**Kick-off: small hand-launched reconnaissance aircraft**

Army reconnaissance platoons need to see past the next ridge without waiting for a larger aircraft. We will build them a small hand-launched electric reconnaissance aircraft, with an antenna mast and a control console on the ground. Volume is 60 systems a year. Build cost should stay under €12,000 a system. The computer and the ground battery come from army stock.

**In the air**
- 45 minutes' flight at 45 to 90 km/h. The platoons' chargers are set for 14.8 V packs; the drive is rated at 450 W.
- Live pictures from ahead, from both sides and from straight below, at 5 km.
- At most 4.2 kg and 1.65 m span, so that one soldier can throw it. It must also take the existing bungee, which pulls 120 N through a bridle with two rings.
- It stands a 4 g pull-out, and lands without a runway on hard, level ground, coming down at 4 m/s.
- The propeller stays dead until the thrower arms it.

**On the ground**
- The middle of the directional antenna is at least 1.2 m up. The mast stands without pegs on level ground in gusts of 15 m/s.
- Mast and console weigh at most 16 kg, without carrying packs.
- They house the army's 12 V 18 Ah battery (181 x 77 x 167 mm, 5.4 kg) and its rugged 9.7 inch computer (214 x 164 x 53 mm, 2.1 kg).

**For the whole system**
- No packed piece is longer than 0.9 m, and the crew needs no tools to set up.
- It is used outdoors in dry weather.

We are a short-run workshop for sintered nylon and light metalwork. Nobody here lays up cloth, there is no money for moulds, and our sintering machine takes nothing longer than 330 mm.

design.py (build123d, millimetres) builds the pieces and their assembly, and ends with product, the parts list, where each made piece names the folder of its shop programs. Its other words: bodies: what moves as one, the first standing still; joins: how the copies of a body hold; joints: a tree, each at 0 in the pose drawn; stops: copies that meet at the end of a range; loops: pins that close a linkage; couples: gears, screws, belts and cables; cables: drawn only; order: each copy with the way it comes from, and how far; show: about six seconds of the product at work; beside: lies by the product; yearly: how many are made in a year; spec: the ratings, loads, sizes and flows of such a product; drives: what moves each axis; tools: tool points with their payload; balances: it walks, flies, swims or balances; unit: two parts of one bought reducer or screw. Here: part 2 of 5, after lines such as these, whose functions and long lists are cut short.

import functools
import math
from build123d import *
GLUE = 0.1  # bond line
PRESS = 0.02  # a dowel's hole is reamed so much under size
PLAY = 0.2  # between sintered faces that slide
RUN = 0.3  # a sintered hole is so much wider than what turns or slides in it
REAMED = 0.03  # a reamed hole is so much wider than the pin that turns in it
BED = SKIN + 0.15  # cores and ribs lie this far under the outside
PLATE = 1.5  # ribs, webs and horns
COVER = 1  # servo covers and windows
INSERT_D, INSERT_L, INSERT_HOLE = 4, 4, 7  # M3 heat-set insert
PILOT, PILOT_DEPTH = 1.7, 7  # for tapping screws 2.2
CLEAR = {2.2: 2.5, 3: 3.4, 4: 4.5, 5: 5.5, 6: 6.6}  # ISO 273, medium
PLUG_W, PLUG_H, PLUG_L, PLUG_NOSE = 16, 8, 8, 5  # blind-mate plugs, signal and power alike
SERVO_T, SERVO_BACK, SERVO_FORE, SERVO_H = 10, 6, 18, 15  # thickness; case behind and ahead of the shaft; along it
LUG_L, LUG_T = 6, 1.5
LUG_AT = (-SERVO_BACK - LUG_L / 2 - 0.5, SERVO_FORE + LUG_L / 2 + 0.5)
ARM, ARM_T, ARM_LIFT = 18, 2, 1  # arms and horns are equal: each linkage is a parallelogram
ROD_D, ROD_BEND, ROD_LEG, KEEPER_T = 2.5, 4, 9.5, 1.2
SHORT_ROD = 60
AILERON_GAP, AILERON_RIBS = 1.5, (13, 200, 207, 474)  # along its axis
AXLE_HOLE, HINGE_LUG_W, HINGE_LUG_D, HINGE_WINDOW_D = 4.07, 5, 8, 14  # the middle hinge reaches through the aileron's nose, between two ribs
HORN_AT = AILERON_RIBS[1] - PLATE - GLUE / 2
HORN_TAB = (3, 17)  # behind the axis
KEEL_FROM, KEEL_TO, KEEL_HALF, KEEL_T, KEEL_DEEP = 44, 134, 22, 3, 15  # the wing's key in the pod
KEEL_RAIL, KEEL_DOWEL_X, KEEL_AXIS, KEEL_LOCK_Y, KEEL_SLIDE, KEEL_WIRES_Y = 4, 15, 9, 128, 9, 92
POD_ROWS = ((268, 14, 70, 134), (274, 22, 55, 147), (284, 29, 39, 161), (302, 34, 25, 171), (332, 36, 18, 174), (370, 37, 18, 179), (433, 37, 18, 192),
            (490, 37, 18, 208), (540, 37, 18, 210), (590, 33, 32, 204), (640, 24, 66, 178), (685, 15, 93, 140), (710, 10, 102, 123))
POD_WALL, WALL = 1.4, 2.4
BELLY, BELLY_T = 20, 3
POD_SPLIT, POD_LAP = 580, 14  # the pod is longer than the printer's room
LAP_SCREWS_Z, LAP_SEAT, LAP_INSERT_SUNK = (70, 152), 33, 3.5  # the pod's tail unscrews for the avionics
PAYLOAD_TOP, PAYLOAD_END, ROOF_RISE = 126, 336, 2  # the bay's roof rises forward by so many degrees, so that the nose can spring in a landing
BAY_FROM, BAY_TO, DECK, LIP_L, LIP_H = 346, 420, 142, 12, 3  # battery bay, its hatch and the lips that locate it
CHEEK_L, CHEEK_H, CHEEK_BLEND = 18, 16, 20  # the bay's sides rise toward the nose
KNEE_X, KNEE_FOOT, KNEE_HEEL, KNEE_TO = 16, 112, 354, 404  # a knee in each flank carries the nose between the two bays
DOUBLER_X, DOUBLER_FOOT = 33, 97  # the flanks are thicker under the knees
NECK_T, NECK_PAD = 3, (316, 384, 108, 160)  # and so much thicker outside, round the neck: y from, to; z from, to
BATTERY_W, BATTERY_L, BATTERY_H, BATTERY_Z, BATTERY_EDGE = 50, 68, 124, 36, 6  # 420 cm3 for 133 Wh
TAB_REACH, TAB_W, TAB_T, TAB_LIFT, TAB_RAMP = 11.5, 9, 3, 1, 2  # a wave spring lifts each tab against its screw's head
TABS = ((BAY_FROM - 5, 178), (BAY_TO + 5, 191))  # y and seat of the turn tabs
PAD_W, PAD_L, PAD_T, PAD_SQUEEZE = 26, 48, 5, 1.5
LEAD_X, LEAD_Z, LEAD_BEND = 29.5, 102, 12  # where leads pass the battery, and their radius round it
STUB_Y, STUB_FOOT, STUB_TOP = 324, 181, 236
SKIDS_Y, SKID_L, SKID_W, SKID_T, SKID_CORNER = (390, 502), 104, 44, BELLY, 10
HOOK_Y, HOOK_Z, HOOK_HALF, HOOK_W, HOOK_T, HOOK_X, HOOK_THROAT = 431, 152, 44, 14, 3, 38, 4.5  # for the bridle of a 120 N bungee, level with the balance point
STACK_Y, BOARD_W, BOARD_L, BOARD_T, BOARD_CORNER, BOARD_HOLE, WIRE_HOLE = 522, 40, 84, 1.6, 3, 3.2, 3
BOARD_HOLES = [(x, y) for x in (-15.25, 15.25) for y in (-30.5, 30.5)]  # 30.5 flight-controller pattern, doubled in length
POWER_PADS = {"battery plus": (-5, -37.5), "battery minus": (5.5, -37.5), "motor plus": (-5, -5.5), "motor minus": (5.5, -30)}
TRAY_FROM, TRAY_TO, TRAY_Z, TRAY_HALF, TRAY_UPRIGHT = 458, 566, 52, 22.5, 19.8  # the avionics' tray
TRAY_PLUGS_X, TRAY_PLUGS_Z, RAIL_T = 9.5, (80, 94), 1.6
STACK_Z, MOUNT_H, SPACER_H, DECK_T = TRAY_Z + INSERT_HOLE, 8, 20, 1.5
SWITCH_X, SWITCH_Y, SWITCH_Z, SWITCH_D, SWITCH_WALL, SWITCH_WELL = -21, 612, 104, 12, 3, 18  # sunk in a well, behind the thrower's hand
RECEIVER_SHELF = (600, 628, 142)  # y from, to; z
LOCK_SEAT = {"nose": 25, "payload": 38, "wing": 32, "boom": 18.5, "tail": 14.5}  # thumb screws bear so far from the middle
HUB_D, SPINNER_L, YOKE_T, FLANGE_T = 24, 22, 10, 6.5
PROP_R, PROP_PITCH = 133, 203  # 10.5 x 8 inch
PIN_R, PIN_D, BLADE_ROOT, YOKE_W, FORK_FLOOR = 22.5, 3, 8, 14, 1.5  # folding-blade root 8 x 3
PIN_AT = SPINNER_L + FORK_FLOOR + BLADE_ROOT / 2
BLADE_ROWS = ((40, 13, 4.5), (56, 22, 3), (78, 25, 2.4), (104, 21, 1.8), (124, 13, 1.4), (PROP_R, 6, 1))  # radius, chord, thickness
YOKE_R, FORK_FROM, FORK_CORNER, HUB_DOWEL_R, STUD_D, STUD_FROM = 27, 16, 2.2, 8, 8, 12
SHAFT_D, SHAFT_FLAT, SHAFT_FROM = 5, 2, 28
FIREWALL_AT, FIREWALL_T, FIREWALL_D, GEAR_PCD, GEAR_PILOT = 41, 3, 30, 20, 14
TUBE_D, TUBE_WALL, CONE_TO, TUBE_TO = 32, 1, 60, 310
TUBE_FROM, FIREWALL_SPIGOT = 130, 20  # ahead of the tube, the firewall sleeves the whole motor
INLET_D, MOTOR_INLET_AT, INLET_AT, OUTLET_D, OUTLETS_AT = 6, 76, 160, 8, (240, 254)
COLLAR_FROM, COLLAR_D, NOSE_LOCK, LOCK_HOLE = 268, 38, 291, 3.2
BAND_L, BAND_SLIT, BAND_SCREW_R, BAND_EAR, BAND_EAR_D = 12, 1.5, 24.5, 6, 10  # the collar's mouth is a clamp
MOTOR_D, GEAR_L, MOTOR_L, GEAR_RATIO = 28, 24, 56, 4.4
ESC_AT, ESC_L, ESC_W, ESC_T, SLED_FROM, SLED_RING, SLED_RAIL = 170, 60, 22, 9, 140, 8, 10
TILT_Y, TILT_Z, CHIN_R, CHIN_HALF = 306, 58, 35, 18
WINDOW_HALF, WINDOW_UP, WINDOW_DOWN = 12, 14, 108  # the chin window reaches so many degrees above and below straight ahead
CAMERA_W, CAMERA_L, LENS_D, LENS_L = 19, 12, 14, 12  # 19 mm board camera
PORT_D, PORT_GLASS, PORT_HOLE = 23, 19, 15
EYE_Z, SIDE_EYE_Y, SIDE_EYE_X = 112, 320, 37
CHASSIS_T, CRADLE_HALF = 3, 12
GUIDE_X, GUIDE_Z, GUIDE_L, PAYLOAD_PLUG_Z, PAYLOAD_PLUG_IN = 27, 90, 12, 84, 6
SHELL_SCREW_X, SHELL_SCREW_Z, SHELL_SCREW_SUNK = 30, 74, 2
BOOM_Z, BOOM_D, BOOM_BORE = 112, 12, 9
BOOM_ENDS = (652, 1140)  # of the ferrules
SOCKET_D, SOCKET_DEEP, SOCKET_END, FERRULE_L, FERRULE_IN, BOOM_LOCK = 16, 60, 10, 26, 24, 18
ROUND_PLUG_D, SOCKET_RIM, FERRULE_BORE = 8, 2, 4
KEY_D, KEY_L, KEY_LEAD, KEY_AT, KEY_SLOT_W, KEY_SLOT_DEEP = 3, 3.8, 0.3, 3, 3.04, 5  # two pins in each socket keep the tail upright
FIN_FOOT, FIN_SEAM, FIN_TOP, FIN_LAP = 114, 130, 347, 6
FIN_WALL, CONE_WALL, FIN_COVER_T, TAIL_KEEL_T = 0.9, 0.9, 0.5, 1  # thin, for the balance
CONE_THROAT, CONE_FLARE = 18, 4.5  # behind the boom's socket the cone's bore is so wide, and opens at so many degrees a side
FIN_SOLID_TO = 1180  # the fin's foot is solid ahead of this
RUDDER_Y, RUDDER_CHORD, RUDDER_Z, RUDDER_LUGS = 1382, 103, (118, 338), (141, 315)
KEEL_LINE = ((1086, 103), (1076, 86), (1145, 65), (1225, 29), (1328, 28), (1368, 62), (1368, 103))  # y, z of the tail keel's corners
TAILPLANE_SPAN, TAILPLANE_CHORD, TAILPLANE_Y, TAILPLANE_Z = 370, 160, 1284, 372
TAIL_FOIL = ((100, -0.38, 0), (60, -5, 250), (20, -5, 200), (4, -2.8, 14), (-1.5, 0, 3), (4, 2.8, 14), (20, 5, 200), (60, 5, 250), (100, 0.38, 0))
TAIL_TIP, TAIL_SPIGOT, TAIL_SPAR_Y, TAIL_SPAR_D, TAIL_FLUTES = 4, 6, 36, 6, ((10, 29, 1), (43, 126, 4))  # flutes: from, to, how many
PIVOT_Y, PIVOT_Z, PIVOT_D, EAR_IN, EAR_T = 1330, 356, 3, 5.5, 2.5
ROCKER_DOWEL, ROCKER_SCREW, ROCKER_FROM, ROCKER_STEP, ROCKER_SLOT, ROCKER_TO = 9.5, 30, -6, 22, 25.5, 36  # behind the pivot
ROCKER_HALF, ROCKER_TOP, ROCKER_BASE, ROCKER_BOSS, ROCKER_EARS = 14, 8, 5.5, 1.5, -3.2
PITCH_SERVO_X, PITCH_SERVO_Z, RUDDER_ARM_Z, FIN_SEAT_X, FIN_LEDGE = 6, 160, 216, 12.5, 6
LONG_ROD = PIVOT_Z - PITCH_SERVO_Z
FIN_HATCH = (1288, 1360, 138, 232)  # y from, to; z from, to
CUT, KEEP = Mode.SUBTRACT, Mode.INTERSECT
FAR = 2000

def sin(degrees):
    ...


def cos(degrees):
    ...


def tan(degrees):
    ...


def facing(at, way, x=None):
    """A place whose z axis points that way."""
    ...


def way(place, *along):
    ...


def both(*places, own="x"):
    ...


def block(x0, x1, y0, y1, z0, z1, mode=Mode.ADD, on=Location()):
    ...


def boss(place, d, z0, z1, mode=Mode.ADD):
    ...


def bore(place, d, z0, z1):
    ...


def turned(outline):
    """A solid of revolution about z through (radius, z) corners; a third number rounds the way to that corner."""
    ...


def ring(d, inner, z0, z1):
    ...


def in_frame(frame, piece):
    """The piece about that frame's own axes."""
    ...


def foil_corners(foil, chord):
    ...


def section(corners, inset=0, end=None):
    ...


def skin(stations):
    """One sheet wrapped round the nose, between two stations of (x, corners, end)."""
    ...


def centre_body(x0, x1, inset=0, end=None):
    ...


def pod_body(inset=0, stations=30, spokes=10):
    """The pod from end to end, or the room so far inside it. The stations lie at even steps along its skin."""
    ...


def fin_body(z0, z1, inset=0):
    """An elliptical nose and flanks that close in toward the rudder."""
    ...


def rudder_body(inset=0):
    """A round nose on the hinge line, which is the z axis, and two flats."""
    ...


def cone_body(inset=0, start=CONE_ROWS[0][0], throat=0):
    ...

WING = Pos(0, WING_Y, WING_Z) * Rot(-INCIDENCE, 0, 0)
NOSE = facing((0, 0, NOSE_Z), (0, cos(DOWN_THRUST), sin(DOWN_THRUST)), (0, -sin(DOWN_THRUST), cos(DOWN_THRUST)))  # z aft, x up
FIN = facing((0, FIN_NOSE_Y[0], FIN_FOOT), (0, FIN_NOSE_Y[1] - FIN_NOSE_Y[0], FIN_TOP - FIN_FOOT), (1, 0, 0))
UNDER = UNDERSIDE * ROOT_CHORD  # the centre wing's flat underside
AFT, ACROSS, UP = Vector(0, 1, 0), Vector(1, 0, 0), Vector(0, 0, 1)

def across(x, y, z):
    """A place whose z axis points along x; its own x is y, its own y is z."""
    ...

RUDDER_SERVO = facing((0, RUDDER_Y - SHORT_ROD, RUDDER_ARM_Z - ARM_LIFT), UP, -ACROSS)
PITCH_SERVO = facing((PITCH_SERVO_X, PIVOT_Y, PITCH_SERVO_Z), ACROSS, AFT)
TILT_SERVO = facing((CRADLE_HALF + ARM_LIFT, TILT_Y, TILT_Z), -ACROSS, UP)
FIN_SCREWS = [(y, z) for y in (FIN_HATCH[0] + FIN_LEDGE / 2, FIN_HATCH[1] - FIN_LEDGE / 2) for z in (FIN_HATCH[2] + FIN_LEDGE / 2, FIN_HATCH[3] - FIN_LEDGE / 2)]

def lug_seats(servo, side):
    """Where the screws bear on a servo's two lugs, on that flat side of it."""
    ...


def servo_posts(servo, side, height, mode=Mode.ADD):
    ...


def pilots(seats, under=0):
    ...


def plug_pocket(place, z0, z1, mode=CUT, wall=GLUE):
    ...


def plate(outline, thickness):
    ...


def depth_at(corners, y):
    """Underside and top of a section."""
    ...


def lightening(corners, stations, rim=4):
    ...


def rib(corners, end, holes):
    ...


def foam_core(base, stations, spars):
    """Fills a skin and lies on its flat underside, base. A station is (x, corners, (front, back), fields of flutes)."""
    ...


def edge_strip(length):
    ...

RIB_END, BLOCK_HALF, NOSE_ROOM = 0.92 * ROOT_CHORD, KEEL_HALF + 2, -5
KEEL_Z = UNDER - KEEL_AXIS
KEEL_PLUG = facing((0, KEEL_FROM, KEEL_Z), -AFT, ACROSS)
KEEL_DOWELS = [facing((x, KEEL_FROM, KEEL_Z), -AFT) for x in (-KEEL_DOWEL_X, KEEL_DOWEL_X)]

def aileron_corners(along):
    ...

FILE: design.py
def aileron_rib(number):
    corners = aileron_corners(AILERON_RIBS[number - 1] + PLATE / 2)
    return rib(corners, corners[0][0] - 10, [(0, 0, AXLE_HOLE)])


def make_aileron_rib_a():
    return aileron_rib(1)


def make_aileron_rib_b():
    return aileron_rib(3)


def make_aileron_rib_c():
    return aileron_rib(4)


def make_aileron_horn():
    corners = aileron_corners(HORN_AT)
    low, high = depth_at(corners, HORN_TAB[1])
    skin_at = depth_at(corners, HORN_TAB[0])[0] - 0.5
    with BuildSketch() as outline:
        Polygon((HORN_TAB[0], high - 1.5), (HORN_TAB[0], skin_at), (-2.5, 2.4 - ARM), (2, -2.8 - ARM), (HORN_TAB[1], low - 0.5), (HORN_TAB[1], high - 1.5), align=None)
        with Locations((0, -ARM)):
            Circle(3.5)
            Circle((ROD_D + REAMED) / 2, mode=CUT)
    return plate(outline.sketch, PLATE)


def pushrod(length):
    """Along y, with both legs toward z."""
    with BuildPart() as part:
        with BuildLine(Plane.YZ) as path:
            FilletPolyline((0, ROD_LEG), (0, 0), (length, 0), (length, ROD_LEG), radius=ROD_BEND)
        with BuildSketch(Plane.XY.offset(ROD_LEG)):
            Circle(ROD_D / 2)
        sweep(path=path.line)
    return part.part


def make_short_pushrod():
    return pushrod(SHORT_ROD)


def make_long_pushrod():
    return pushrod(LONG_ROD)


# ================================================================ pod
BAY_Y = (BAY_FROM + BAY_TO) / 2
BATTERY_PLUG = Pos(0, BAY_Y, BATTERY_Z)
PAYLOAD_PLUG = facing((0, PAYLOAD_END - PAYLOAD_PLUG_IN, PAYLOAD_PLUG_Z), AFT, ACROSS)
NOSE_PLUG = NOSE * Pos(0, 0, TUBE_TO) * Rot(0, 0, 90)
NOSE_SEAT = NOSE * facing((0, -LOCK_SEAT["nose"], NOSE_LOCK), (0, -1, 0))
PAYLOAD_SEAT = facing((-LOCK_SEAT["payload"], PAYLOAD_END + GUIDE_L - 6, GUIDE_Z), -ACROSS)
WING_SEATS = both(WING * across(LOCK_SEAT["wing"], KEEL_LOCK_Y, KEEL_Z))
SWITCH_SEAT = facing((SWITCH_X, SWITCH_Y, SWITCH_Z), -ACROSS)
TAB_SEATS = [Pos(0, *TABS[0]), Pos(0, *TABS[1]) * Rot(0, 0, 180)]
STUB_SEAT = Pos(0, STUB_Y, STUB_FOOT)
HOOK = Pos(0, HOOK_Y, HOOK_Z)
BAND_SEAT = NOSE * facing((BAND_SCREW_R, -BAND_EAR, COLLAR_FROM + BAND_L / 2), (0, -1, 0))
LAP_SEATS = both(*(across(LAP_SEAT, POD_SPLIT + POD_LAP / 2, z) for z in LAP_SCREWS_Z))
TRAY_PLUGS = {name: facing((side * TRAY_PLUGS_X, TRAY_FROM, TRAY_PLUGS_Z[row]), -AFT, ACROSS) for name, side, row in (("battery", 1, 0), ("nose", -1, 0), ("payload", 1, 1), ("wing", -1, 1))}
TRAY_SEAT = facing((0, TRAY_TO, TRAY_Z - 5.5), AFT, ACROSS)
STACK = [Pos(x, STACK_Y + y, STACK_Z) for x, y in BOARD_HOLES]
SOCKETS = [facing((0, BOOM_ENDS[0], BOOM_Z), AFT, -ACROSS), facing((0, BOOM_ENDS[1], BOOM_Z), -AFT, -ACROSS)]
BOOM_SEATS = [place * across(LOCK_SEAT[name], 0, BOOM_LOCK) for place, name in zip(SOCKETS, ("boom", "tail"))]


def under_wing(gap):
    """Takes away what is less than gap below the wing's flat underside."""
    block(-100, 100, KEEL_FROM - 14, 400, UNDER - gap, 100, CUT, WING)


def payload_room(wall=0, roof=0):
    """What the payload takes from the pod, with the wall behind it and the roof over it."""
    back, top = PAYLOAD_END + wall, PAYLOAD_TOP + roof
    with BuildPart() as room:
        with BuildSketch(Plane.YZ):
            Polygon((0, 0), (back, 0), (back, top), (0, top + back * tan(ROOF_RISE)), align=None)
        extrude(amount=100, both=True)
    return room.part


def hatch_room(gap=0):
    """What the hatch takes from the pod, less a gap at each end."""
    front, back = BAY_FROM + gap, BAY_TO - gap
    with BuildPart() as room:
        with BuildSketch(Plane.YZ) as seam:
            Polygon((front, DECK + CHEEK_H), (front + CHEEK_L, DECK), (back, DECK), (back, 300), (front, 300), align=None)
            fillet(seam.vertices().sort_by_distance((front + CHEEK_L, DECK, 0))[0], CHEEK_BLEND)
        extrude(amount=100, both=True)
    return room.part


def pod_knees():
    """They run from the motor tube's socket over the payload, and taper out under the battery bay's deck."""
    with BuildPart() as knees:
        for x, foot, end in ((KNEE_X, KNEE_FOOT, KNEE_TO), (DOUBLER_X, DOUBLER_FOOT, BAY_TO)):
            with BuildSketch(Plane.YZ.offset(x)):
                Polygon((COLLAR_FROM, foot), (end - KNEE_TO + KNEE_HEEL, foot), (end, DECK), (end, 300), (COLLAR_FROM, 300), align=None)
            extrude(amount=50)
        mirror(about=Plane.YZ)
    return knees.part


def pod_frames():
    """Walls, decks and bosses that stand inside the pod's skin."""
    with BuildPart() as frames:
        block(-100, 100, POD_SPLIT - 4, FAR, 0, 300)
        block(-100, 100, 0, FAR, 0, BELLY + BELLY_T)
        add(payload_room(WALL, POD_WALL))
        block(-100, 100, 0, NOSE_LOCK - 5, 0, 300)
        block(-100, 100, BAY_FROM - POD_WALL, BAY_TO + WALL, DECK - WALL, 300)
        block(-100, 100, BAY_TO, BAY_TO + WALL, 0, 300)
        block(-100, 100, -10, 400, UNDER - WALL, 100, on=WING)
        block(-100, 100, KEEL_FROM - 11, KEEL_FROM, UNDER - KEEL_DEEP, 100, on=WING)
        boss(NOSE, TUBE_D + 4, COLLAR_FROM, TUBE_TO + PLUG_L)
        add(pod_knees())
        # the battery's floor, the webs that stand it on the front skid, and the wall that keeps it off the payload's wires
        block(-BATTERY_W / 2 - 1.2, BATTERY_W / 2 + 1.2, BAY_FROM + 1, BAY_TO, BATTERY_Z - 2, BATTERY_Z + 8)
        block(-15, 15, BAY_FROM + 1, BAY_Y, BATTERY_Z, DECK)
        plug_pocket(BATTERY_PLUG, -BATTERY_Z, 0, Mode.ADD, 2)
        for side in (-1, 1):
            block(side * (SKID_W / 2 - 7), side * (SKID_W / 2 - 5), BAY_FROM + 1, BAY_TO, 0, BATTERY_Z)
            block(side * (HOOK_X - 11), side * 100, -HOOK_W / 2 - WALL, HOOK_W / 2 + WALL, -HOOK_T / 2 - WALL, HOOK_T / 2 + WALL, on=HOOK)
            # the tray's rails
            block(side * (TRAY_HALF - 3.5), side * 100, TRAY_FROM, TRAY_TO, TRAY_Z - RAIL_T, TRAY_Z)
            block(side * (TRAY_UPRIGHT + 2 * PLAY), side * (TRAY_HALF + PLAY + RAIL_T), TRAY_FROM, TRAY_TO, TRAY_Z, TRAY_Z + WALL + RUN + RAIL_T)
        block(-100, 100, TRAY_FROM - 4, TRAY_FROM - PLAY, TRAY_PLUGS_Z[0] - PLUG_H, TRAY_PLUGS_Z[1] + PLUG_H)
        block(-5, 5, TRAY_TO - 8, TRAY_TO, 0, TRAY_Z - RUN)
        for seat, d, depth in [(NOSE_SEAT, 9, 12), (PAYLOAD_SEAT, 12, 8), (STUB_SEAT, 10, 11), *((seat, 13, 11) for seat in WING_SEATS), *((seat, 9, 16) for seat in TAB_SEATS)]:
            boss(seat, d, -depth, 0)
    return frames.part


def pod_openings():
    with BuildPart() as openings:
        # motor tube's socket with its slit band, and antenna
        boss(NOSE, TUBE_D + PLAY, 200, TUBE_TO)
        block(0, 40, -BAND_SLIT / 2, BAND_SLIT / 2, COLLAR_FROM - 1, COLLAR_FROM + BAND_L, on=NOSE)
        block(0, 40, -COLLAR_D, COLLAR_D, COLLAR_FROM + BAND_L, COLLAR_FROM + BAND_L + 1, on=NOSE)
        boss(BAND_SEAT, CLEAR[3], -2 * BAND_EAR, 1)
        boss(BAND_SEAT, INSERT_D, -2 * BAND_EAR - 1, INSERT_L - 2 * BAND_EAR)
        plug_pocket(NOSE_PLUG, 0, PLUG_L + 1, Mode.ADD)
        boss(NOSE_SEAT, INSERT_D, -12, 1)
        boss(STUB_SEAT, 6 + 2 * GLUE, -12, 1)
        # payload bay
        for x in (-GUIDE_X, GUIDE_X):
            block(x - 4 - PLAY, x + 4 + PLAY, PAYLOAD_END, PAYLOAD_END + GUIDE_L + 1, GUIDE_Z - 6 - PLAY, GUIDE_Z + 6 + PLAY)
        plug_pocket(PAYLOAD_PLUG, 0, PLUG_L + 1, Mode.ADD)
        boss(PAYLOAD_SEAT, CLEAR[3], -9, 1)
        # battery bay, with the ways for power and signal leads along its two sides
        block(-BATTERY_W / 2 - 0.3, BATTERY_W / 2 + 0.3, BAY_Y - BATTERY_L / 2 - 0.3, BAY_Y + BATTERY_L / 2 + 0.3, BATTERY_Z, 300)
        plug_pocket(BATTERY_PLUG, -PLUG_L, 0, Mode.ADD)
        block(-6, 6, BAY_Y, BAY_TO + WALL + 1, BATTERY_Z - 13, BATTERY_Z - 3)
        with BuildSketch(Plane.XZ.offset(1 - BAY_TO)):
            with Locations((-LEAD_X, LEAD_Z), (LEAD_X, LEAD_Z)):
                SlotOverall(56, 8, rotation=90)
        extrude(amount=-WALL - 2)
        # wing saddle
        block(-KEEL_HALF - PLAY, KEEL_HALF + PLAY, KEEL_FROM, KEEL_TO + KEEL_SLIDE + 0.5, UNDER - KEEL_DEEP - 2, UNDER + 1, on=WING)
        plug_pocket(WING * KEEL_PLUG, 0, 12, Mode.ADD)
        for place in KEEL_DOWELS:
            boss(WING * place, 4 + RUN, 0, 12)
        for seat in WING_SEATS:
            boss(seat, CLEAR[3], -12, 1)
            boss(seat, 13, 0, 4)
        # the tray's slot and its sockets
        block(-TRAY_HALF - PLAY, TRAY_HALF + PLAY, TRAY_FROM, FAR, TRAY_Z, TRAY_Z + WALL + RUN)
        for place in TRAY_PLUGS.values():
            plug_pocket(place, 0, PLUG_L, Mode.ADD)
        # hook, inserts and drains
        block(-100, 100, -HOOK_W / 2 - GLUE, HOOK_W / 2 + GLUE, -HOOK_T / 2 - GLUE, HOOK_T / 2 + GLUE, on=HOOK)
        for seat in [*TAB_SEATS, TRAY_SEAT]:
            boss(seat, INSERT_D, -INSERT_HOLE, 1)
        for seat in LAP_SEATS:
            boss(seat, INSERT_D, -10, 0)
        for side in (-1, 1):
            boss(Pos(side * 12, sum(SKIDS_Y) / 2), 4, 0, BELLY + BELLY_T + 1)
            boss(across(side * 24, BAY_TO - 8, BELLY + BELLY_T + 3), 4, -5, 5)
    return openings.part


def make_pod():
    """Three bays above and behind the payload: the motor tube's socket, the battery and the avionics."""
    with BuildPart() as room:
        add(pod_body(POD_WALL))
        add(pod_frames(), mode=CUT)
    with BuildPart() as lap:
        add(pod_body(POD_WALL + GLUE))
        block(-100, 100, POD_SPLIT - 2, POD_SPLIT + POD_LAP, 0, 300, KEEP)
        under_wing(POD_WALL + GLUE)
    with BuildPart() as throat:
        add(pod_body(2 * POD_WALL))
        block(-100, 100, POD_SPLIT - 5, POD_SPLIT + POD_LAP + 1, 0, 300, KEEP)
        under_wing(2 * POD_WALL + 0.5)
        for seat in LAP_SEATS:
            bore(seat, 8, -LAP_INSERT_SUNK - INSERT_L - 1, 0)
    with BuildPart() as pads:
        boss(NOSE, COLLAR_D, COLLAR_FROM, STUB_Y + 4)
        block(TUBE_D / 2 - 1, BAND_SCREW_R, -BAND_EAR, BAND_EAR, COLLAR_FROM + (BAND_L - BAND_EAR_D) / 2, COLLAR_FROM + (BAND_L + BAND_EAR_D) / 2, on=NOSE)
        for seat, d, depth in [(BAND_SEAT, BAND_EAR_D, 2 * BAND_EAR), (NOSE_SEAT, 10, 10), (PAYLOAD_SEAT, 11, 3), (STUB_SEAT, 11, 9), *((seat, 14, 6) for seat in WING_SEATS)]:
            boss(seat, d, -depth, 0)
        for seat in TAB_SEATS:  # each with the stops of the open and the shut tab
            block(-8, TAB_W / 2 + 2.5, -TAB_W / 2 - 2, TAB_W / 2, -8, 0, on=seat)
            block(-8, -4, -TAB_W / 2 - 2, -(TAB_W + GLUE) / 2, 0, TAB_LIFT + 2, on=seat)
            block((TAB_W + GLUE) / 2, TAB_W / 2 + 2.5, 0, TAB_W / 2, 0, TAB_LIFT + 2, on=seat)
        with BuildSketch(Plane.XY.offset(BELLY)):  # the skids' sole
            with Locations((0, sum(SKIDS_Y) / 2)):
                RectangleRounded(SKID_W, SKIDS_Y[1] - SKIDS_Y[0] + SKID_L, SKID_CORNER)
        extrude(amount=14)
    with BuildPart() as neck:
        add(pod_body(-NECK_T))
        block(-100, 100, *NECK_PAD, KEEP)
    with BuildPart() as lips:
        add(pod_body(POD_WALL + PLAY))
        block(-100, 100, BAY_FROM + 1.5 + PLAY, BAY_TO - 1.5 - PLAY, DECK - 1, DECK + CHEEK_H + LIP_H, KEEP)
        block(-100, 100, BAY_Y - BATTERY_L / 2 - 0.3, BAY_TO - LIP_L, 0, 300, CUT)
        block(-100, 100, BAY_Y, BAY_TO, DECK + LIP_H, 300, CUT)
    with BuildPart() as neighbours:
        add(WING * centre_body(-60, 60, -PLAY))
        block(-100, 100, KEEL_FROM, FAR, -50, 50, CUT, WING)
        block(-100, 100, 2, KEEL_FROM, 0, 100, on=WING)
        block(-100, 100, KEEL_FROM - 4, 400, UNDER, 100, on=WING)
        add(payload_room())
        add(hatch_room())
    with BuildPart() as part:
        add(pod_body())
        block(-100, 100, 0, POD_SPLIT, BELLY, 300, KEEP)
        add(pads.part)
        add(neck.part)
        add(neighbours.part, mode=CUT)
        add(lap.part)
        add(room.part, mode=CUT)
        add(throat.part, mode=CUT)
        add(lips.part)
        plug_pocket(PAYLOAD_PLUG, 1, PLUG_L, Mode.ADD, 1.5)
        add(pod_openings(), mode=CUT)
    return part.part


def make_pod_tail():
    with BuildPart() as room:
        add(pod_body(POD_WALL))
        under_wing(POD_WALL)
        block(-100, 100, BOOM_ENDS[0] + 36, FAR, 0, 300, CUT)
        block(-100, 100, BOOM_ENDS[0] - 8, BOOM_ENDS[0] - 8 + WALL, BOOM_Z - 12, BOOM_Z + 12, CUT)
        block(-1, 1, BOOM_ENDS[0] - 8, FAR, 0, 300, CUT)
        block(-100, 100, *RECEIVER_SHELF[:2], RECEIVER_SHELF[2] - POD_WALL, RECEIVER_SHELF[2], CUT)
        bore(SOCKETS[0], SOCKET_D + 3, -SOCKET_END, SOCKET_DEEP)
        bore(BOOM_SEATS[0], 9, -12, 0)
        bore(SWITCH_SEAT, SWITCH_WELL + 2 * POD_WALL, -SWITCH_WALL, 20)
    with BuildPart() as part:
        add(pod_body())
        block(-100, 100, 0, POD_SPLIT + GLUE, 0, 300, CUT)
        under_wing(PLAY)
        boss(BOOM_SEATS[0], 12, -4, 0)
        bore(BOOM_SEATS[0], 13, 0, 6)
        for seat in LAP_SEATS:
            boss(seat, 8, -3, 0)
        add(room.part, mode=CUT)
        for seat in LAP_SEATS:
            bore(seat, CLEAR[3], -5, 0)
        bore(SWITCH_SEAT, SWITCH_WELL, 0, 20)
        bore(SWITCH_SEAT, SWITCH_D + RUN, -SWITCH_WALL, 0)
        bore(SOCKETS[0], SOCKET_D + 2 * GLUE, -SOCKET_END - 1, SOCKET_DEEP)
        bore(BOOM_SEATS[0], CLEAR[3], -12, 0)
    return part.part


PAD_SEAT = BATTERY_Z + BATTERY_H + PAD_T - PAD_SQUEEZE


def tab_ramp():
    """A tab rides up this seat, and so presses the hatch down on its pad."""
    edge, reach = TAB_W / 2, TAB_REACH + 2
    with BuildPart() as part:
        for z, left, front in ((TAB_LIFT - TAB_RAMP, -8, edge), (TAB_LIFT, -2, edge + 4)):
            with BuildSketch(Plane.XY.offset(z)):
                Polygon((left, front), (edge, front), (edge, reach), (left, reach), align=None)
        loft(ruled=True)
        block(-8, edge, edge, reach, -7, TAB_LIFT - TAB_RAMP)
    return part.part


def make_hatch():
    with BuildPart() as room:
        add(pod_body(POD_WALL))
        block(-100, 100, BAY_FROM + 1.5, BAY_TO - 1.5, DECK - 1, 300, KEEP)
        for y in (-18, 18):
            block(-100, 100, BAY_Y + y - 1, BAY_Y + y + 1, PAD_SEAT, 300, CUT)
        block(-PAD_W / 2, PAD_W / 2, BAY_Y - PAD_L / 2, BAY_Y + PAD_L / 2, PAD_SEAT, PAD_SEAT + POD_WALL, CUT)
    with BuildPart() as part:
        add(pod_body())
        with Locations(*TAB_SEATS):
            add(tab_ramp())
        add(hatch_room(PLAY), mode=KEEP)
        add(room.part, mode=CUT)
    return part.part


def make_turn_tab():
    with BuildSketch() as outline:
        with Locations((0, (TAB_REACH - TAB_W / 2) / 2)):
            SlotOverall(TAB_REACH + TAB_W / 2, TAB_W, rotation=90)
        Circle(2.1, mode=CUT)
    return plate(outline.sketch, TAB_T)


def make_battery_pad():
    with BuildSketch() as outline:
        RectangleRounded(PAD_W, PAD_L, 4)
    return plate(outline.sketch, PAD_T)


def make_skid():
    with BuildSketch() as outline:
        RectangleRounded(SKID_W, SKID_L, SKID_CORNER)
    return plate(outline.sketch, SKID_T)


def make_bungee_hook():
    """A bar through both flanks. Its throats open aft, so the bridle's rings drop off as the cord slackens."""
    with BuildSketch() as outline:
        RectangleRounded(2 * HOOK_HALF, HOOK_W, 3)
        with Locations((-HOOK_X, HOOK_W / 2), (HOOK_X, HOOK_W / 2)):
            SlotOverall(HOOK_W, HOOK_THROAT, rotation=90, mode=CUT)
    return plate(outline.sketch, HOOK_T)


def make_avionics_tray():
    """The stack is built and wired on it at the bench. It slides in from behind, and its four plugs mate as it comes home."""
    front, top = TRAY_FROM + PLAY, TRAY_PLUGS_Z[1] + PLUG_H - 2
    with BuildPart() as part:
        block(-TRAY_HALF, TRAY_HALF, front, TRAY_TO + WALL, TRAY_Z, TRAY_Z + WALL)
        chamfer(part.edges().filter_by(Axis.Z).group_by(Axis.Y)[0], 2)
        with BuildSketch(Plane.XY.offset(TRAY_Z)):
            with Locations((0, (TRAY_FROM + TRAY_TO) / 2)):
                RectangleRounded(20, TRAY_TO - TRAY_FROM - 24, 6)
        extrude(amount=WALL, mode=CUT)
        block(-TRAY_UPRIGHT, TRAY_UPRIGHT, front, TRAY_FROM + 4, TRAY_PLUGS_Z[0] - PLUG_H, top)
        for x in (-TRAY_UPRIGHT, TRAY_UPRIGHT - 2):
            with BuildSketch(Plane.YZ.offset(x)):
                Polygon((front, TRAY_Z + WALL), (STACK_Y - BOARD_L / 2 + 2, TRAY_Z + WALL), (TRAY_FROM + 4, top), (front, top), align=None)
            extrude(amount=2)
        for place in TRAY_PLUGS.values():
            plug_pocket(place, -PLUG_L, 0)
        for seat in STACK:
            boss(seat, 9, -INSERT_HOLE, 0)
            bore(seat, INSERT_D, -INSERT_HOLE, 0)
        block(-5, 5, TRAY_TO, TRAY_TO + WALL, TRAY_SEAT.position.Z - 4.5, TRAY_Z)
        bore(TRAY_SEAT, CLEAR[3], 0, WALL)
    return part.part


def stack_plate(thickness, hole):
    with BuildPart() as part:
        with BuildSketch():
            RectangleRounded(BOARD_W, BOARD_L, BOARD_CORNER)
            with Locations(*BOARD_HOLES):
                Circle(hole / 2, mode=CUT)
        extrude(amount=thickness)
    return part.part


def make_power_board():
    with BuildPart() as part:
        add(stack_plate(BOARD_T, BOARD_HOLE))
        for x, y in POWER_PADS.values():
            bore(Pos(x, y), WIRE_HOLE, 0, BOARD_T)
    return part.part


def make_servo_board():
    return stack_plate(BOARD_T, BOARD_HOLE)


def make_autopilot_board():
    return stack_plate(BOARD_T, BOARD_HOLE)


def make_radio_deck():
    """Shields the autopilot; anodised black, so that it radiates the radios' heat."""
    return stack_plate(DECK_T, CLEAR[3])


# ================================================================ nose
YOKE_TO = SPINNER_L + YOKE_T
FLANGE_TO = YOKE_TO + FLANGE_T
SET_SCREW_AT = YOKE_TO + FLANGE_T / 2
GEAR_AT = FIREWALL_AT + FIREWALL_T

GEAR_SCREWS = [(GEAR_PCD / 2 * cos(a), GEAR_PCD / 2 * sin(a)) for a in (45, 135, 225, 315)]
TUBE_BORE = TUBE_D - 2 * TUBE_WALL
SPINNER_OUTLINE = [(0, 0), (4.8, 2.4, 6), (HUB_D / 2, SPINNER_L, 32)]
FORK_L, FORK_W = 20, BLADE_ROOT + 0.1
SPINNER_THREAD, SPINNER_HOLE = 11, 13.5
ADAPTER_BORE, HUB_DOWEL_IN = FLANGE_TO - SHAFT_FROM + 1.5, 4
ON_TUBE = lambda at, angles=(90, 270): [Rot(0, 0, angle) * across(TUBE_D / 2, 0, at) for angle in angles]
SLED_SEATS = ON_TUBE(SLED_FROM + SLED_RING / 2)  # these screws pin tube, firewall and sled together
MOTOR_INLETS = ON_TUBE(MOTOR_INLET_AT, (0, 90, 180, 270))  # the motor's fan draws air in here and blows it aft, over the controller
VENTS = [*((seat, INLET_D) for seat in ON_TUBE(INLET_AT)), *((seat, OUTLET_D) for at in OUTLETS_AT for seat in ON_TUBE(at))]


def make_spinner():
    """It is also the nut that clamps the yoke. It is of brass for the balance, which lies about a tenth of the chord ahead of the neutral point."""
    with BuildPart() as part:
        add(turned([*SPINNER_OUTLINE, (0, SPINNER_L)]))
        bore(Location(), STUD_D, SPINNER_L - SPINNER_THREAD, SPINNER_L)
        bore(Location(), 6.8, SPINNER_L - SPINNER_HOLE, SPINNER_L)
    return part.part


def make_propeller_adapter():
    with BuildPart() as part:
        add(turned([(0, STUD_FROM), (STUD_D / 2 - 1, STUD_FROM), (STUD_D / 2, STUD_FROM + 1), (STUD_D / 2, YOKE_TO), (HUB_D / 2, YOKE_TO), (HUB_D / 2, FLANGE_TO), (0, FLANGE_TO)]))
        bore(Location(), SHAFT_D + 0.02, SHAFT_FROM - 0.5, FLANGE_TO)
        bore(Location(), SHAFT_D - 0.2, FLANGE_TO - ADAPTER_BORE, FLANGE_TO)
        bore(facing((0, 0, SET_SCREW_AT), (0, 1, 0)), 4, 0, HUB_D)
        bore(Pos(0, -HUB_DOWEL_R), 2 - PRESS, YOKE_TO, FLANGE_TO)
    return part.part


def yoke_outline():
    with BuildSketch() as outline:
        Circle(HUB_D / 2)
        RectangleRounded(2 * YOKE_R, YOKE_W, 1)
        fillet([v for v in outline.vertices() if abs(v.X) < HUB_D / 2 and abs(abs(v.Y) - YOKE_W / 2) < 0.01], 6)
    return outline.sketch


def make_yoke():
    """The floor of each fork is the stop of the open blade."""
    with BuildPart() as part:
        extrude(Plane.XY.offset(SPINNER_L) * yoke_outline(), YOKE_T)
        with BuildSketch(Plane.XY.offset(SPINNER_L + FORK_FLOOR)):
            with PolarLocations(FORK_FROM + FORK_L / 2, 2):
                RectangleRounded(FORK_L, FORK_W, FORK_CORNER)
        extrude(amount=YOKE_T, mode=CUT)
        bore(Location(), STUD_D + 0.1, SPINNER_L, YOKE_TO)
        bore(Pos(0, -HUB_DOWEL_R), 2.1, SPINNER_L, YOKE_TO)
        for x in (-PIN_R, PIN_R):
            bore(facing((x, 0, PIN_AT), (0, 1, 0)), PIN_D, -YOKE_W, YOKE_W)
    return part.part


def folding_blade():
    """About its pin, with x outward; the sections are set to the pitch."""
    half = BLADE_ROOT / 2 - 0.03
    with BuildPart() as part:
        with BuildSketch(Plane.YZ.offset(5)):
            Ellipse(half - 0.2, half - 0.4, rotation=60)
        for radius, chord, thickness in BLADE_ROWS:
            with BuildSketch(Plane.YZ.offset(radius - PIN_R)):
                Ellipse(chord / 2, thickness / 2, rotation=math.degrees(math.atan(PROP_PITCH / (2 * math.pi * radius))))
        loft()
        with BuildSketch(Plane.XZ):
            Circle(half)
            Rectangle(7, 2 * half, align=(Align.MIN, Align.CENTER))
            Circle(PIN_D / 2 + 0.03, mode=CUT)
        extrude(amount=half, both=True)
    return part.part


FIREWALL_END = TUBE_FROM + FIREWALL_SPIGOT
FIREWALL_OUTSIDE = [(FIREWALL_D / 2 - 0.5, FIREWALL_AT), (FIREWALL_D / 2, FIREWALL_AT + 0.5), (TUBE_D / 2, CONE_TO), (TUBE_D / 2, TUBE_FROM), (TUBE_BORE / 2 - 0.05, TUBE_FROM), (TUBE_BORE / 2 - 0.05, FIREWALL_END)]


def make_firewall():
    """Motor and gear lie in it on heat paste, so that its whole outside cools them in the slipstream."""
    with BuildPart() as part:
        add(turned([(GEAR_PILOT / 2 + 0.03, FIREWALL_AT), *FIREWALL_OUTSIDE, (MOTOR_D / 2 + 0.05, FIREWALL_END), (MOTOR_D / 2 + 0.05, GEAR_AT), (GEAR_PILOT / 2 + 0.03, GEAR_AT)]))
        for x, y in GEAR_SCREWS:
            bore(Pos(x, y), CLEAR[3], FIREWALL_AT, GEAR_AT)
        for seats, d in ((MOTOR_INLETS, INLET_D), (SLED_SEATS, CLEAR[2.2])):
            for seat in seats:
                bore(seat, d, -4, 0)
    return part.part


def make_motor_tube():
    with BuildPart() as part:
        add(ring(TUBE_D, TUBE_BORE, TUBE_FROM, TUBE_TO))
        bore(facing((0, 0, NOSE_LOCK), (0, -1, 0)), LOCK_HOLE, 0, TUBE_D)
        for seat, d in [*VENTS, *((seat, CLEAR[2.2]) for seat in SLED_SEATS)]:
            bore(seat, d, -3, 0)
    return part.part


def make_controller_sled():
    """Carries the motor controller and the nose's plug. It slides out aft, and the motor after it."""
    r, ring_at = TUBE_BORE / 2 - PLAY, (ESC_AT + 4, ESC_AT + ESC_L - SLED_RING)
    with BuildPart() as part:
        boss(Location(), MOTOR_D - RUN, SLED_FROM, FIREWALL_END + 1)
        boss(Location(), 2 * r, FIREWALL_END + 1, TUBE_TO)
        block(2 - r, r - 2, -r, r, ring_at[0], FAR, CUT)
        block(-r, r, SLED_RAIL / 2, r, 0, FAR, CUT)
        block(-r, r, -r, -SLED_RAIL / 2, 0, FAR, CUT)
        for at in (*ring_at, TUBE_TO - SLED_RING):
            boss(Location(), 2 * r, at, at + SLED_RING)
        block(-ESC_W / 2 - GLUE, ESC_W / 2 + GLUE, -r, r, 0, ring_at[0], CUT)
        boss(Location(), MOTOR_D - RUN, SLED_FROM, SLED_FROM + SLED_RING)
        block(-ESC_W / 2 - GLUE, ESC_W / 2 + GLUE, -ESC_T / 2 - GLUE, ESC_T / 2 + GLUE, 0, ESC_AT + ESC_L, CUT)
        with BuildSketch(Plane.XY.offset(ESC_AT)):
            with Locations((0, 9.5), (0, -9.5)):
                SlotOverall(13, 5.5)  # cooling air
        extrude(amount=ESC_L + 1, mode=CUT)
        plug_pocket(NOSE.inverse() * NOSE_PLUG, -SLED_RING, 0)
        pilots(SLED_SEATS, TUBE_WALL)
    return part.part


# ================================================================ payload
TILT = across(0, TILT_Y, TILT_Z)
PORTS = [facing((0, POD_ROWS[0][0] - 1, EYE_Z), -AFT, ACROSS), *both(across(SIDE_EYE_X, SIDE_EYE_Y, EYE_Z))]
EYES = [port * Pos(0, 0, -5.5 - LENS_L) for port in PORTS]
WINDOW_LAP, WINDOW_BEYOND = 3, 5  # its rebate, at the sides and in degrees at the ends
SHELL_SCREWS = [facing((x, PAYLOAD_END - SHELL_SCREW_SUNK, SHELL_SCREW_Z), AFT, ACROSS) for x in (-SHELL_SCREW_X, SHELL_SCREW_X)]
POST_X = -CRADLE_HALF - 1
TILT_SEAT, TILT_BEARING_D, TILT_BEARING_W = facing((POST_X - 5.5, TILT_Y, TILT_Z), -ACROSS), 10, 4  # for a 623 bearing


def chin_sector(r0, r1, up, down, half):
    """A piece of a tube about the tilt axis, in the axis's own frame, where -x is ahead."""
    with BuildPart() as part:
        with BuildSketch(Plane.XZ.rotated((0, 0, 180 - up))):
            with Locations(((r0 + r1) / 2, 0)):
                Rectangle(r1 - r0, 2 * half)
        revolve(axis=Axis.Z, revolution_arc=up + down)
    return part.part


def make_payload_shell():
    with BuildPart() as room:
        add(pod_body(POD_WALL))
        boss(TILT, 2 * (CHIN_R - WALL), POD_WALL - CHIN_HALF, CHIN_HALF - POD_WALL)
        block(-100, 100, 0, PAYLOAD_END + 1, BELLY + POD_WALL, PAYLOAD_TOP - PLAY - POD_WALL, KEEP)
        for port in PORTS:
            bore(port, PORT_D - 1, -4, 0)
        for seat in SHELL_SCREWS:
            out = math.copysign(1, seat.position.X)
            block(-3 * out, 10 * out, -3, 3, -SHELL_SCREW_SUNK - PILOT_DEPTH - 1, -SHELL_SCREW_SUNK, CUT, seat)
    with BuildPart() as part:
        add(pod_body())
        boss(TILT, 2 * CHIN_R, -CHIN_HALF, CHIN_HALF)
        block(-100, 100, 0, PAYLOAD_END - PLAY, BELLY, PAYLOAD_TOP - PLAY, KEEP)
        for port in PORTS:
            boss(port, PORT_D, -4, 0)
        add(room.part, mode=CUT)
        for port in PORTS:
            bore(port, PORT_GLASS + 2 * GLUE, -COVER, 2)
            bore(port, PORT_HOLE, -5, 0)
        pilots(SHELL_SCREWS, SHELL_SCREW_SUNK - 1)
        add(TILT * chin_sector(CHIN_R - 6, CHIN_R + 10, WINDOW_UP, WINDOW_DOWN, WINDOW_HALF), mode=CUT)
        add(TILT * chin_sector(CHIN_R - COVER - GLUE, CHIN_R + 10, WINDOW_UP + WINDOW_BEYOND + 0.5, WINDOW_DOWN + WINDOW_BEYOND + 0.5, WINDOW_HALF + WINDOW_LAP + PLAY), mode=CUT)
    return part.part


def make_chin_window():
    return chin_sector(CHIN_R - COVER, CHIN_R, WINDOW_UP + WINDOW_BEYOND, WINDOW_DOWN + WINDOW_BEYOND, WINDOW_HALF + WINDOW_LAP)


def make_port_window():
    with BuildSketch() as outline:
        Circle(PORT_GLASS / 2)
    return plate(outline.sketch, COVER)


def make_payload_chassis():
    """The module's back wall, with everything that the shell covers."""
    wall, half, floor = PAYLOAD_END - CHASSIS_T, CAMERA_W / 2 + 1.5, TILT_Z - SERVO_T / 2 - PLAY
    with BuildPart() as part:
        add(pod_body(POD_WALL + PLAY))
        block(-100, 100, wall, PAYLOAD_END, BELLY + POD_WALL + PLAY, PAYLOAD_TOP - POD_WALL - 2 * PLAY, KEEP)
        for x in (-GUIDE_X, GUIDE_X):
            block(x - 4, x + 4, wall, PAYLOAD_END + GUIDE_L, GUIDE_Z - 6, GUIDE_Z + 6)
        chamfer(part.faces().sort_by(Axis.Y)[-2:].edges(), 1)
        bore(PAYLOAD_SEAT, INSERT_D, 0, GUIDE_X + 4 - LOCK_SEAT["payload"] - INSERT_HOLE)
        for seat in SHELL_SCREWS:
            boss(seat, 6, -SHELL_SCREW_SUNK, 0)
            bore(seat, CLEAR[2.2], -SHELL_SCREW_SUNK, 0)
            bore(seat, 4.8, 0, SHELL_SCREW_SUNK)
        # the fixed cameras' holder
        block(-half, half, EYES[0].position.Y + 3, wall, EYE_Z - half, EYE_Z + half)
        block(-EYES[1].position.X + 3, EYES[1].position.X - 3, SIDE_EYE_Y - half, wall, EYE_Z - half, EYE_Z + half)
        for eye in EYES:
            block(-CAMERA_W / 2 - GLUE, CAMERA_W / 2 + GLUE, -CAMERA_W / 2 - GLUE, CAMERA_W / 2 + GLUE, -CAMERA_L, 0, CUT, eye)
        block(-6, 6, EYES[0].position.Y + CAMERA_L + 1.5, wall - 1, EYE_Z - half, EYE_Z + half - 1.5, CUT)
        for eye in EYES:
            bore(eye, 10, -CAMERA_L - 3, 0)
        # the tilt axis: a shelf for the servo and a post for the bearing
        block(CRADLE_HALF + 4.5, CRADLE_HALF + 12.5, TILT_Y - 12.5, wall, floor - 3, floor)
        servo_posts(TILT_SERVO, 1, SERVO_T / 2 + 3.2)
        pilots(lug_seats(TILT_SERVO, 1), LUG_T - 1)
        block(POST_X - 5.5, POST_X, TILT_Y, wall, TILT_Z - 7.5, TILT_Z + 7.5)
        boss(TILT, 15, POST_X - 5.5, POST_X)
        bore(TILT_SEAT, TILT_BEARING_D, -TILT_BEARING_W, 0)
        bore(TILT, 8.5, POST_X - 2, POST_X)
        plug_pocket(PAYLOAD_PLUG, 2 - PLUG_L, 0, Mode.ADD, 1.5)
        plug_pocket(PAYLOAD_PLUG, -1, PAYLOAD_PLUG_IN - 1, Mode.ADD, 3)
        plug_pocket(PAYLOAD_PLUG, 1 - RUN, PAYLOAD_PLUG_IN, wall=1.5 + RUN)  # takes the pod's socket
        plug_pocket(PAYLOAD_PLUG, -PLUG_L, 1)
    return part.part


def make_camera_cradle():
    """About the tilt axis, which is z, looking along -x. The servo's arm lies in a pocket of one cheek."""
    half = CAMERA_W / 2 + 1.5
    with BuildPart() as part:
        block(-CAMERA_L / 2 - 1.5, CAMERA_L / 2, -half, half, -CRADLE_HALF, CRADLE_HALF - 0.5)
        block(-ARM - 5, 0, -5.5, 5.5, LENS_D / 2 + 1, CRADLE_HALF - 0.5)
        boss(Location(), 5, POST_X - 1.5, 0)
        block(-CAMERA_L / 2, CAMERA_L / 2, -CAMERA_W / 2 - GLUE, CAMERA_W / 2 + GLUE, -CAMERA_W / 2 - GLUE, CAMERA_W / 2 + GLUE, CUT)
        with BuildSketch(Plane.XY.offset(CRADLE_HALF - ARM_T)):
            with Locations((-ARM / 2, 0)):
                SlotCenterToCenter(ARM, 6 + 2 * GLUE)
        extrude(amount=ARM_T, mode=CUT)
        block(-CAMERA_L / 2, CAMERA_L / 2, -3 - GLUE, 3 + GLUE, 0, CRADLE_HALF, CUT)
        bore(Location(), 3 + 2 * GLUE, POST_X - 1.5, -CAMERA_W / 2)
        bore(across(0, 0, 0), LENS_D + 0.6, -CAMERA_L, 0)
    return part.part


# ================================================================ boom and tail
SOCKET_BORE = BOOM_D + 0.1
SOCKET_OUTSIDE = [(SOCKET_D / 2 - 0.5, -SOCKET_END), (SOCKET_D / 2, 0.5 - SOCKET_END), (SOCKET_D / 2, SOCKET_DEEP - SOCKET_RIM),
                  (SOCKET_D / 2 + 1.5, SOCKET_DEEP - SOCKET_RIM), (SOCKET_D / 2 + 1.5, SOCKET_DEEP - 0.8), (SOCKET_D / 2 + 0.7, SOCKET_DEEP)]
FERRULE_END, FERRULE_SPIGOT = FERRULE_L + FERRULE_IN, BOOM_BORE / 2 - 0.05
FERRULE_OUTSIDE = [(BOOM_D / 2 - 0.8, 0), (BOOM_D / 2, 0.8), (BOOM_D / 2, FERRULE_L), (FERRULE_SPIGOT, FERRULE_L), (FERRULE_SPIGOT, FERRULE_END - 0.5), (FERRULE_SPIGOT - 0.5, FERRULE_END)]
KEY_SEATS = [facing((0, side * SOCKET_D / 2, KEY_AT), (0, side, 0)) for side in (-1, 1)]


def make_boom_key():
    with BuildPart() as part:
        boss(Location(), KEY_D, 0, KEY_L)
        chamfer(part.edges().sort_by(Axis.Z)[0], KEY_LEAD)
    return part.part


def make_boom_socket():
    plug, inner = ROUND_PLUG_D / 2 + 0.05, SOCKET_BORE / 2
    with BuildPart() as part:
        add(turned([(plug, -SOCKET_END), *SOCKET_OUTSIDE, (inner + 0.5, SOCKET_DEEP), (inner, SOCKET_DEEP - 0.5), (inner, 0.5), (inner - 0.15, 0.5), (inner - 0.15, 0), (plug, 0)]))
        bore(across(0, 0, BOOM_LOCK), LOCK_HOLE, 0, SOCKET_D)
        for seat in KEY_SEATS:
            bore(seat, KEY_D - PRESS, -KEY_L, 0)
    return part.part


def make_boom_ferrule():
    plug = ROUND_PLUG_D / 2 + 0.05
    with BuildPart() as part:
        add(turned([(plug, 0), *FERRULE_OUTSIDE, (FERRULE_BORE / 2, FERRULE_END), (FERRULE_BORE / 2, PLUG_L), (plug, PLUG_L)]))
        bore(across(0, 0, BOOM_LOCK), 3, 0, BOOM_D)
        block(-KEY_SLOT_W / 2, KEY_SLOT_W / 2, -BOOM_D, BOOM_D, 0, KEY_SLOT_DEEP, CUT)
    return part.part


def make_tail_cone():
    """Carries the boom's socket, the keel's slot and the fin's foot."""
    keel_top = KEEL_LINE[0][1]
    with BuildPart() as room:
        add(fin_body(FIN_FOOT + 2, FIN_SEAM + FIN_LAP + 1, FIN_WALL + GLUE + CONE_WALL))
        block(-50, 50, 0, FIN_SOLID_TO, 0, FIN_TOP, CUT)
        add(cone_body(CONE_WALL, BOOM_ENDS[1] + SOCKET_END, CONE_THROAT))
        block(-2, 2, 0, FAR, 0, keel_top + 1, CUT)
    with BuildPart() as part:
        add(cone_body())
        add(fin_body(FIN_FOOT, FIN_SEAM))
        add(fin_body(FIN_SEAM - 1, FIN_SEAM + FIN_LAP, FIN_WALL + GLUE))
        boss(BOOM_SEATS[1], 12, -6, 0)
        add(room.part, mode=CUT)
        bore(SOCKETS[1], SOCKET_D + 2 * GLUE, -SOCKET_END - 1, SOCKET_DEEP)
        bore(BOOM_SEATS[1], CLEAR[3], -9, 0)
        block(-TAIL_KEEL_T / 2 - GLUE, TAIL_KEEL_T / 2 + GLUE, 0, KEEL_LINE[-1][0] + PLAY, 0, keel_top, CUT)
    return part.part


def make_tail_keel():
    with BuildSketch() as outline:
        Polygon(*KEEL_LINE, align=None)
        corner = lambda k: outline.vertices().sort_by_distance((*KEEL_LINE[k], 0))[0]
        for k, radius in ((1, 4), (2, 200), (3, 120), (4, 40), (5, 12)):
            fillet(corner(k), radius)
    return plate(outline.sketch, TAIL_KEEL_T)


PIVOT = across(0, PIVOT_Y, PIVOT_Z)
BUSH_D, BUSH_SEAT, BUSH_L, LUG_R = 4.5, 4.47, 5, 4.5
RUDDER_PIN_D, RUDDER_PIN_L, RUDDER_LUG_T = 3, 30, 6
RUDDER_ENDS = [facing((0, 0, z), UP * side) for z, side in zip(RUDDER_Z, (-1, 1))]


def make_fin():
    y0, y1, z0, z1 = FIN_HATCH
    with BuildPart() as room:
        add(fin_body(FIN_SEAM - 1, FIN_TOP - 1.5, FIN_WALL))
        block(FIN_SEAT_X - 3.6, 50, y0, y1, z0, z1, CUT)
        for y, z in FIN_SCREWS:
            bore(across(FIN_SEAT_X, y, z), 5.6, -PILOT_DEPTH - 1, 0)
        servo_posts(RUDDER_SERVO, -1, 15, CUT)
        servo_posts(PITCH_SERVO, 1, LUG_T / 2 + PILOT_DEPTH + 1, CUT)
        for y in LUG_AT:
            block(-20, -3, PIVOT_Y - PILOT_DEPTH - 1, PIVOT_Y - 2, PITCH_SERVO_Z + y - 2.5, PITCH_SERVO_Z + y + 2.5, CUT)
        block(-50, 50, PIVOT_Y - 0.6, PIVOT_Y + 0.6, z1 + 24, FIN_TOP - 8, CUT)  # shear web
        block(-50, 50, PIVOT_Y - LUG_R, PIVOT_Y + LUG_R, FIN_TOP - 5, FIN_TOP, CUT)
        for z in RUDDER_LUGS:
            block(-50, 50, RUDDER_Y - 24, RUDDER_Y, z - 0.6, z + 0.6, CUT)
    with BuildPart() as part:
        add(fin_body(FIN_SEAM, FIN_TOP))
        with BuildSketch(Plane.YZ.offset(FIN_SEAT_X)):
            with Locations(((y0 + y1) / 2, (z0 + z1) / 2)):
                seat = RectangleRounded(y1 - y0, z1 - z0, FIN_LEDGE / 2)
        extrude(amount=-4)
        block(FIN_SEAT_X, 50, y0 - PLAY, y1 + PLAY, z0 - PLAY, z1 + PLAY, CUT)
        block(PLAY - EAR_IN, EAR_IN - PLAY, PIVOT_Y - LUG_R, PIVOT_Y + LUG_R, FIN_TOP - 1, PIVOT_Z)
        boss(PIVOT, 2 * LUG_R, PLAY - EAR_IN, EAR_IN - PLAY)
        for z in RUDDER_LUGS:
            block(-3.5, 3.5, RUDDER_Y - 12, RUDDER_Y, z - RUDDER_LUG_T / 2, z + RUDDER_LUG_T / 2)
            boss(Pos(0, RUDDER_Y, z), 7, -RUDDER_LUG_T / 2, RUDDER_LUG_T / 2)
        add(room.part, mode=CUT)
        block(FIN_SEAT_X - 5, 50, y0 + FIN_LEDGE, y1 - FIN_LEDGE, z0 + FIN_LEDGE, z1 - FIN_LEDGE, CUT)
        pilots(across(FIN_SEAT_X, y, z) for y, z in FIN_SCREWS)
        pilots([*lug_seats(RUDDER_SERVO, -1), *lug_seats(PITCH_SERVO, 1)], LUG_T - 1)
        for seat in lug_seats(PITCH_SERVO, 1):
            bore(seat, 6, 30, 50)  # for the screwdriver
        bore(PIVOT, BUSH_SEAT, -EAR_IN, EAR_IN)
        block(-5.5, 5.5, PIVOT_Y + 9, PIVOT_Y + ARM + 4, FIN_TOP - 3, FIN_TOP, CUT)
        bore(Pos(0, RUDDER_Y), RUDDER_PIN_D + REAMED, *RUDDER_Z)
    return in_frame(FIN, part.part)


def make_fin_cover():
    y0, y1, z0, z1 = FIN_HATCH
    with BuildSketch() as outline:
        with Locations(((y0 + y1) / 2, (z0 + z1) / 2)):
            RectangleRounded(y1 - y0, z1 - z0, FIN_LEDGE / 2)
        with Locations(*FIN_SCREWS):
            Circle(CLEAR[2.2] / 2, mode=CUT)
        with Locations((RUDDER_Y - SHORT_ROD, RUDDER_ARM_Z + ARM_T / 2)):
            SlotOverall(24, 4, mode=CUT)
    return plate(outline.sketch, FIN_COVER_T)


def make_rudder():
    """A dowel pressed into each end runs in a lug of the fin."""
    with BuildPart() as room:
        add(rudder_body(0.8))
        for seat, z in zip(RUDDER_ENDS, RUDDER_LUGS):
            bore(seat, 6, -RUDDER_PIN_L, 0)
            block(-50, 50, -50, 5.5, z - RUDDER_LUG_T / 2 - 2, z + RUDDER_LUG_T / 2 + 2, CUT)
        block(-50, 50, -50, 60, RUDDER_ARM_Z + 0.5, RUDDER_ARM_Z + ARM_T - 0.5, CUT)
    with BuildPart() as part:
        add(rudder_body())
        with BuildSketch(Plane.XY.offset(RUDDER_ARM_Z)):
            Polygon((4, -3), (ARM, -3), (ARM + 1.5, 2.5), (4, 18), align=None)
            with Locations((ARM, 0)):
                Circle(3.2)
                Circle((ROD_D + REAMED) / 2, mode=CUT)
        extrude(amount=ARM_T)
        add(room.part, mode=CUT)
        for z in RUDDER_LUGS:
            block(-50, 50, -50, 4.5, z - RUDDER_LUG_T / 2 - PLAY, z + RUDDER_LUG_T / 2 + PLAY, CUT)
        for seat in RUDDER_ENDS:
            bore(seat, RUDDER_PIN_D - PRESS, -RUDDER_PIN_L, 0)
            bore(seat * facing((0, 0, -RUDDER_PIN_L - 8), way(seat.inverse(), 0, -1, 0)), 6, 3, 13)  # lets the powder out
    return part.part


def make_rocker():
    """About its pivot. Its ears straddle the fin's lug, and the port ear is the horn."""
    ear = EAR_IN + EAR_T
    with BuildPart() as part:
        with BuildSketch(Plane.XY.offset(ROCKER_BASE)):
            with Locations((0, (ROCKER_FROM + ROCKER_TO) / 2)):
                Rectangle(2 * ROCKER_HALF, ROCKER_TO - ROCKER_FROM)
        extrude(amount=ROCKER_TOP - ROCKER_BASE)
        block(-ear, ear, ROCKER_FROM, ROCKER_TO, ROCKER_BOSS, ROCKER_BASE)
        block(-ear, ear, ROCKER_FROM, ROCKER_STEP, ROCKER_EARS, ROCKER_BASE)
        with BuildSketch(Plane.XY.offset(ROCKER_EARS)):
            SlotOverall(2 * ROCKER_SLOT, 2 * EAR_IN, rotation=90)
        extrude(amount=ROCKER_BASE - ROCKER_EARS, mode=CUT)
        bore(across(0, 0, 0), PIVOT_D, -ear, ear)
        bore(across(0, ARM, 0), ROD_D + REAMED, 0, ear)
        bore(Pos(0, ROCKER_DOWEL), 3 - PRESS, ROCKER_BASE, ROCKER_TOP)
        bore(Pos(0, ROCKER_SCREW), 3, ROCKER_BOSS, ROCKER_TOP)
    return part.part


TAIL_CORNERS = foil_corners(TAIL_FOIL, TAILPLANE_CHORD)
TAIL_HALF, TAIL_FLAT, TAIL_END = TAILPLANE_SPAN / 2 - TAIL_TIP, TAIL_CORNERS[-2][1], 0.92 * TAILPLANE_CHORD
TAIL_STATIONS = [(x, TAIL_CORNERS, None) for x in (-TAIL_HALF, TAIL_HALF)]
TAIL_HOLES = [(TAIL_SPAR_Y, 0, TAIL_SPAR_D + 2 * GLUE), *lightening(TAIL_CORNERS, (20, 65, 88, 102, 115), 2.5)]
TAIL_DOWEL, TAIL_SCREW = (PIVOT_Y + behind - TAILPLANE_Y for behind in (ROCKER_DOWEL, ROCKER_SCREW))
TAIL_SPAR_HALF, TAIL_CORE_L = TAIL_HALF + 2, TAIL_HALF - TAIL_SPIGOT - ROCKER_HALF
TAIL_CORE = (Pos(0, 0, BED - TAIL_FLAT), [(x, TAIL_CORNERS, (NOSE_ROOM, TAIL_END), TAIL_FLUTES) for x in (0, TAIL_CORE_L)], [(TAIL_SPAR_Y, 0, TAIL_SPAR_D)])


def tail_body(x0, x1, inset=0, end=None):
    with BuildPart() as part:
        extrude(Plane.YZ.offset(x0) * section(TAIL_CORNERS, inset, end), x1 - x0, dir=(1, 0, 0))
    return part.part


def make_tailplane_skin():
    with BuildPart() as part:
        add(skin(TAIL_STATIONS))
        bore(Pos(0, TAIL_DOWEL), CLEAR[3], -20, 0)
        bore(Pos(0, TAIL_SCREW), CLEAR[3], -20, 20)
    return part.part


def make_tailplane_core():
    return foam_core(*TAIL_CORE)


def make_tailplane_strip():
    return edge_strip(2 * TAIL_HALF)


def make_tailplane_block():
    with BuildPart() as pocket:
        block(PLATE - ROCKER_HALF, ROCKER_HALF - PLATE, -10, FAR, -20, 20)
        block(-20, 20, TAIL_DOWEL - 5, TAIL_SCREW + 5, -20, BED + PLATE - TAIL_FLAT, CUT)
        bore(Pos(0, TAIL_DOWEL), 7, -20, 2)
        bore(Pos(0, TAIL_SCREW), 10, -20, 20)
    with BuildPart() as part:
        add(tail_body(-ROCKER_HALF, ROCKER_HALF, BED, TAIL_END))
        add(pocket.part, mode=CUT)
        for y, z, d in TAIL_HOLES:
            bore(across(0, y, z), d, -20, 20)
        bore(Pos(0, TAIL_DOWEL), 3 + RUN, -20, 20)
        bore(Pos(0, TAIL_SCREW), CLEAR[3], -20, 20)
    return part.part


def make_tailplane_tip():
    with BuildPart() as pocket:
        add(tail_body(TAIL_HALF - TAIL_SPIGOT - 1, TAIL_HALF + TAIL_TIP - 1, BED + 0.9, 0.86 * TAILPLANE_CHORD))
        bore(across(0, TAIL_SPAR_Y, 0), TAIL_SPAR_D + 3, 0, FAR)
    with BuildPart() as part:
        add(tail_body(TAIL_HALF + PLAY, TAIL_HALF + TAIL_TIP))
        add(tail_body(TAIL_HALF - TAIL_SPIGOT, TAIL_HALF + 1, BED, TAIL_END))
        add(pocket.part, mode=CUT)
        bore(across(0, TAIL_SPAR_Y, 0), TAIL_SPAR_D + 2 * GLUE, 0, TAIL_SPAR_HALF)
    return part.part
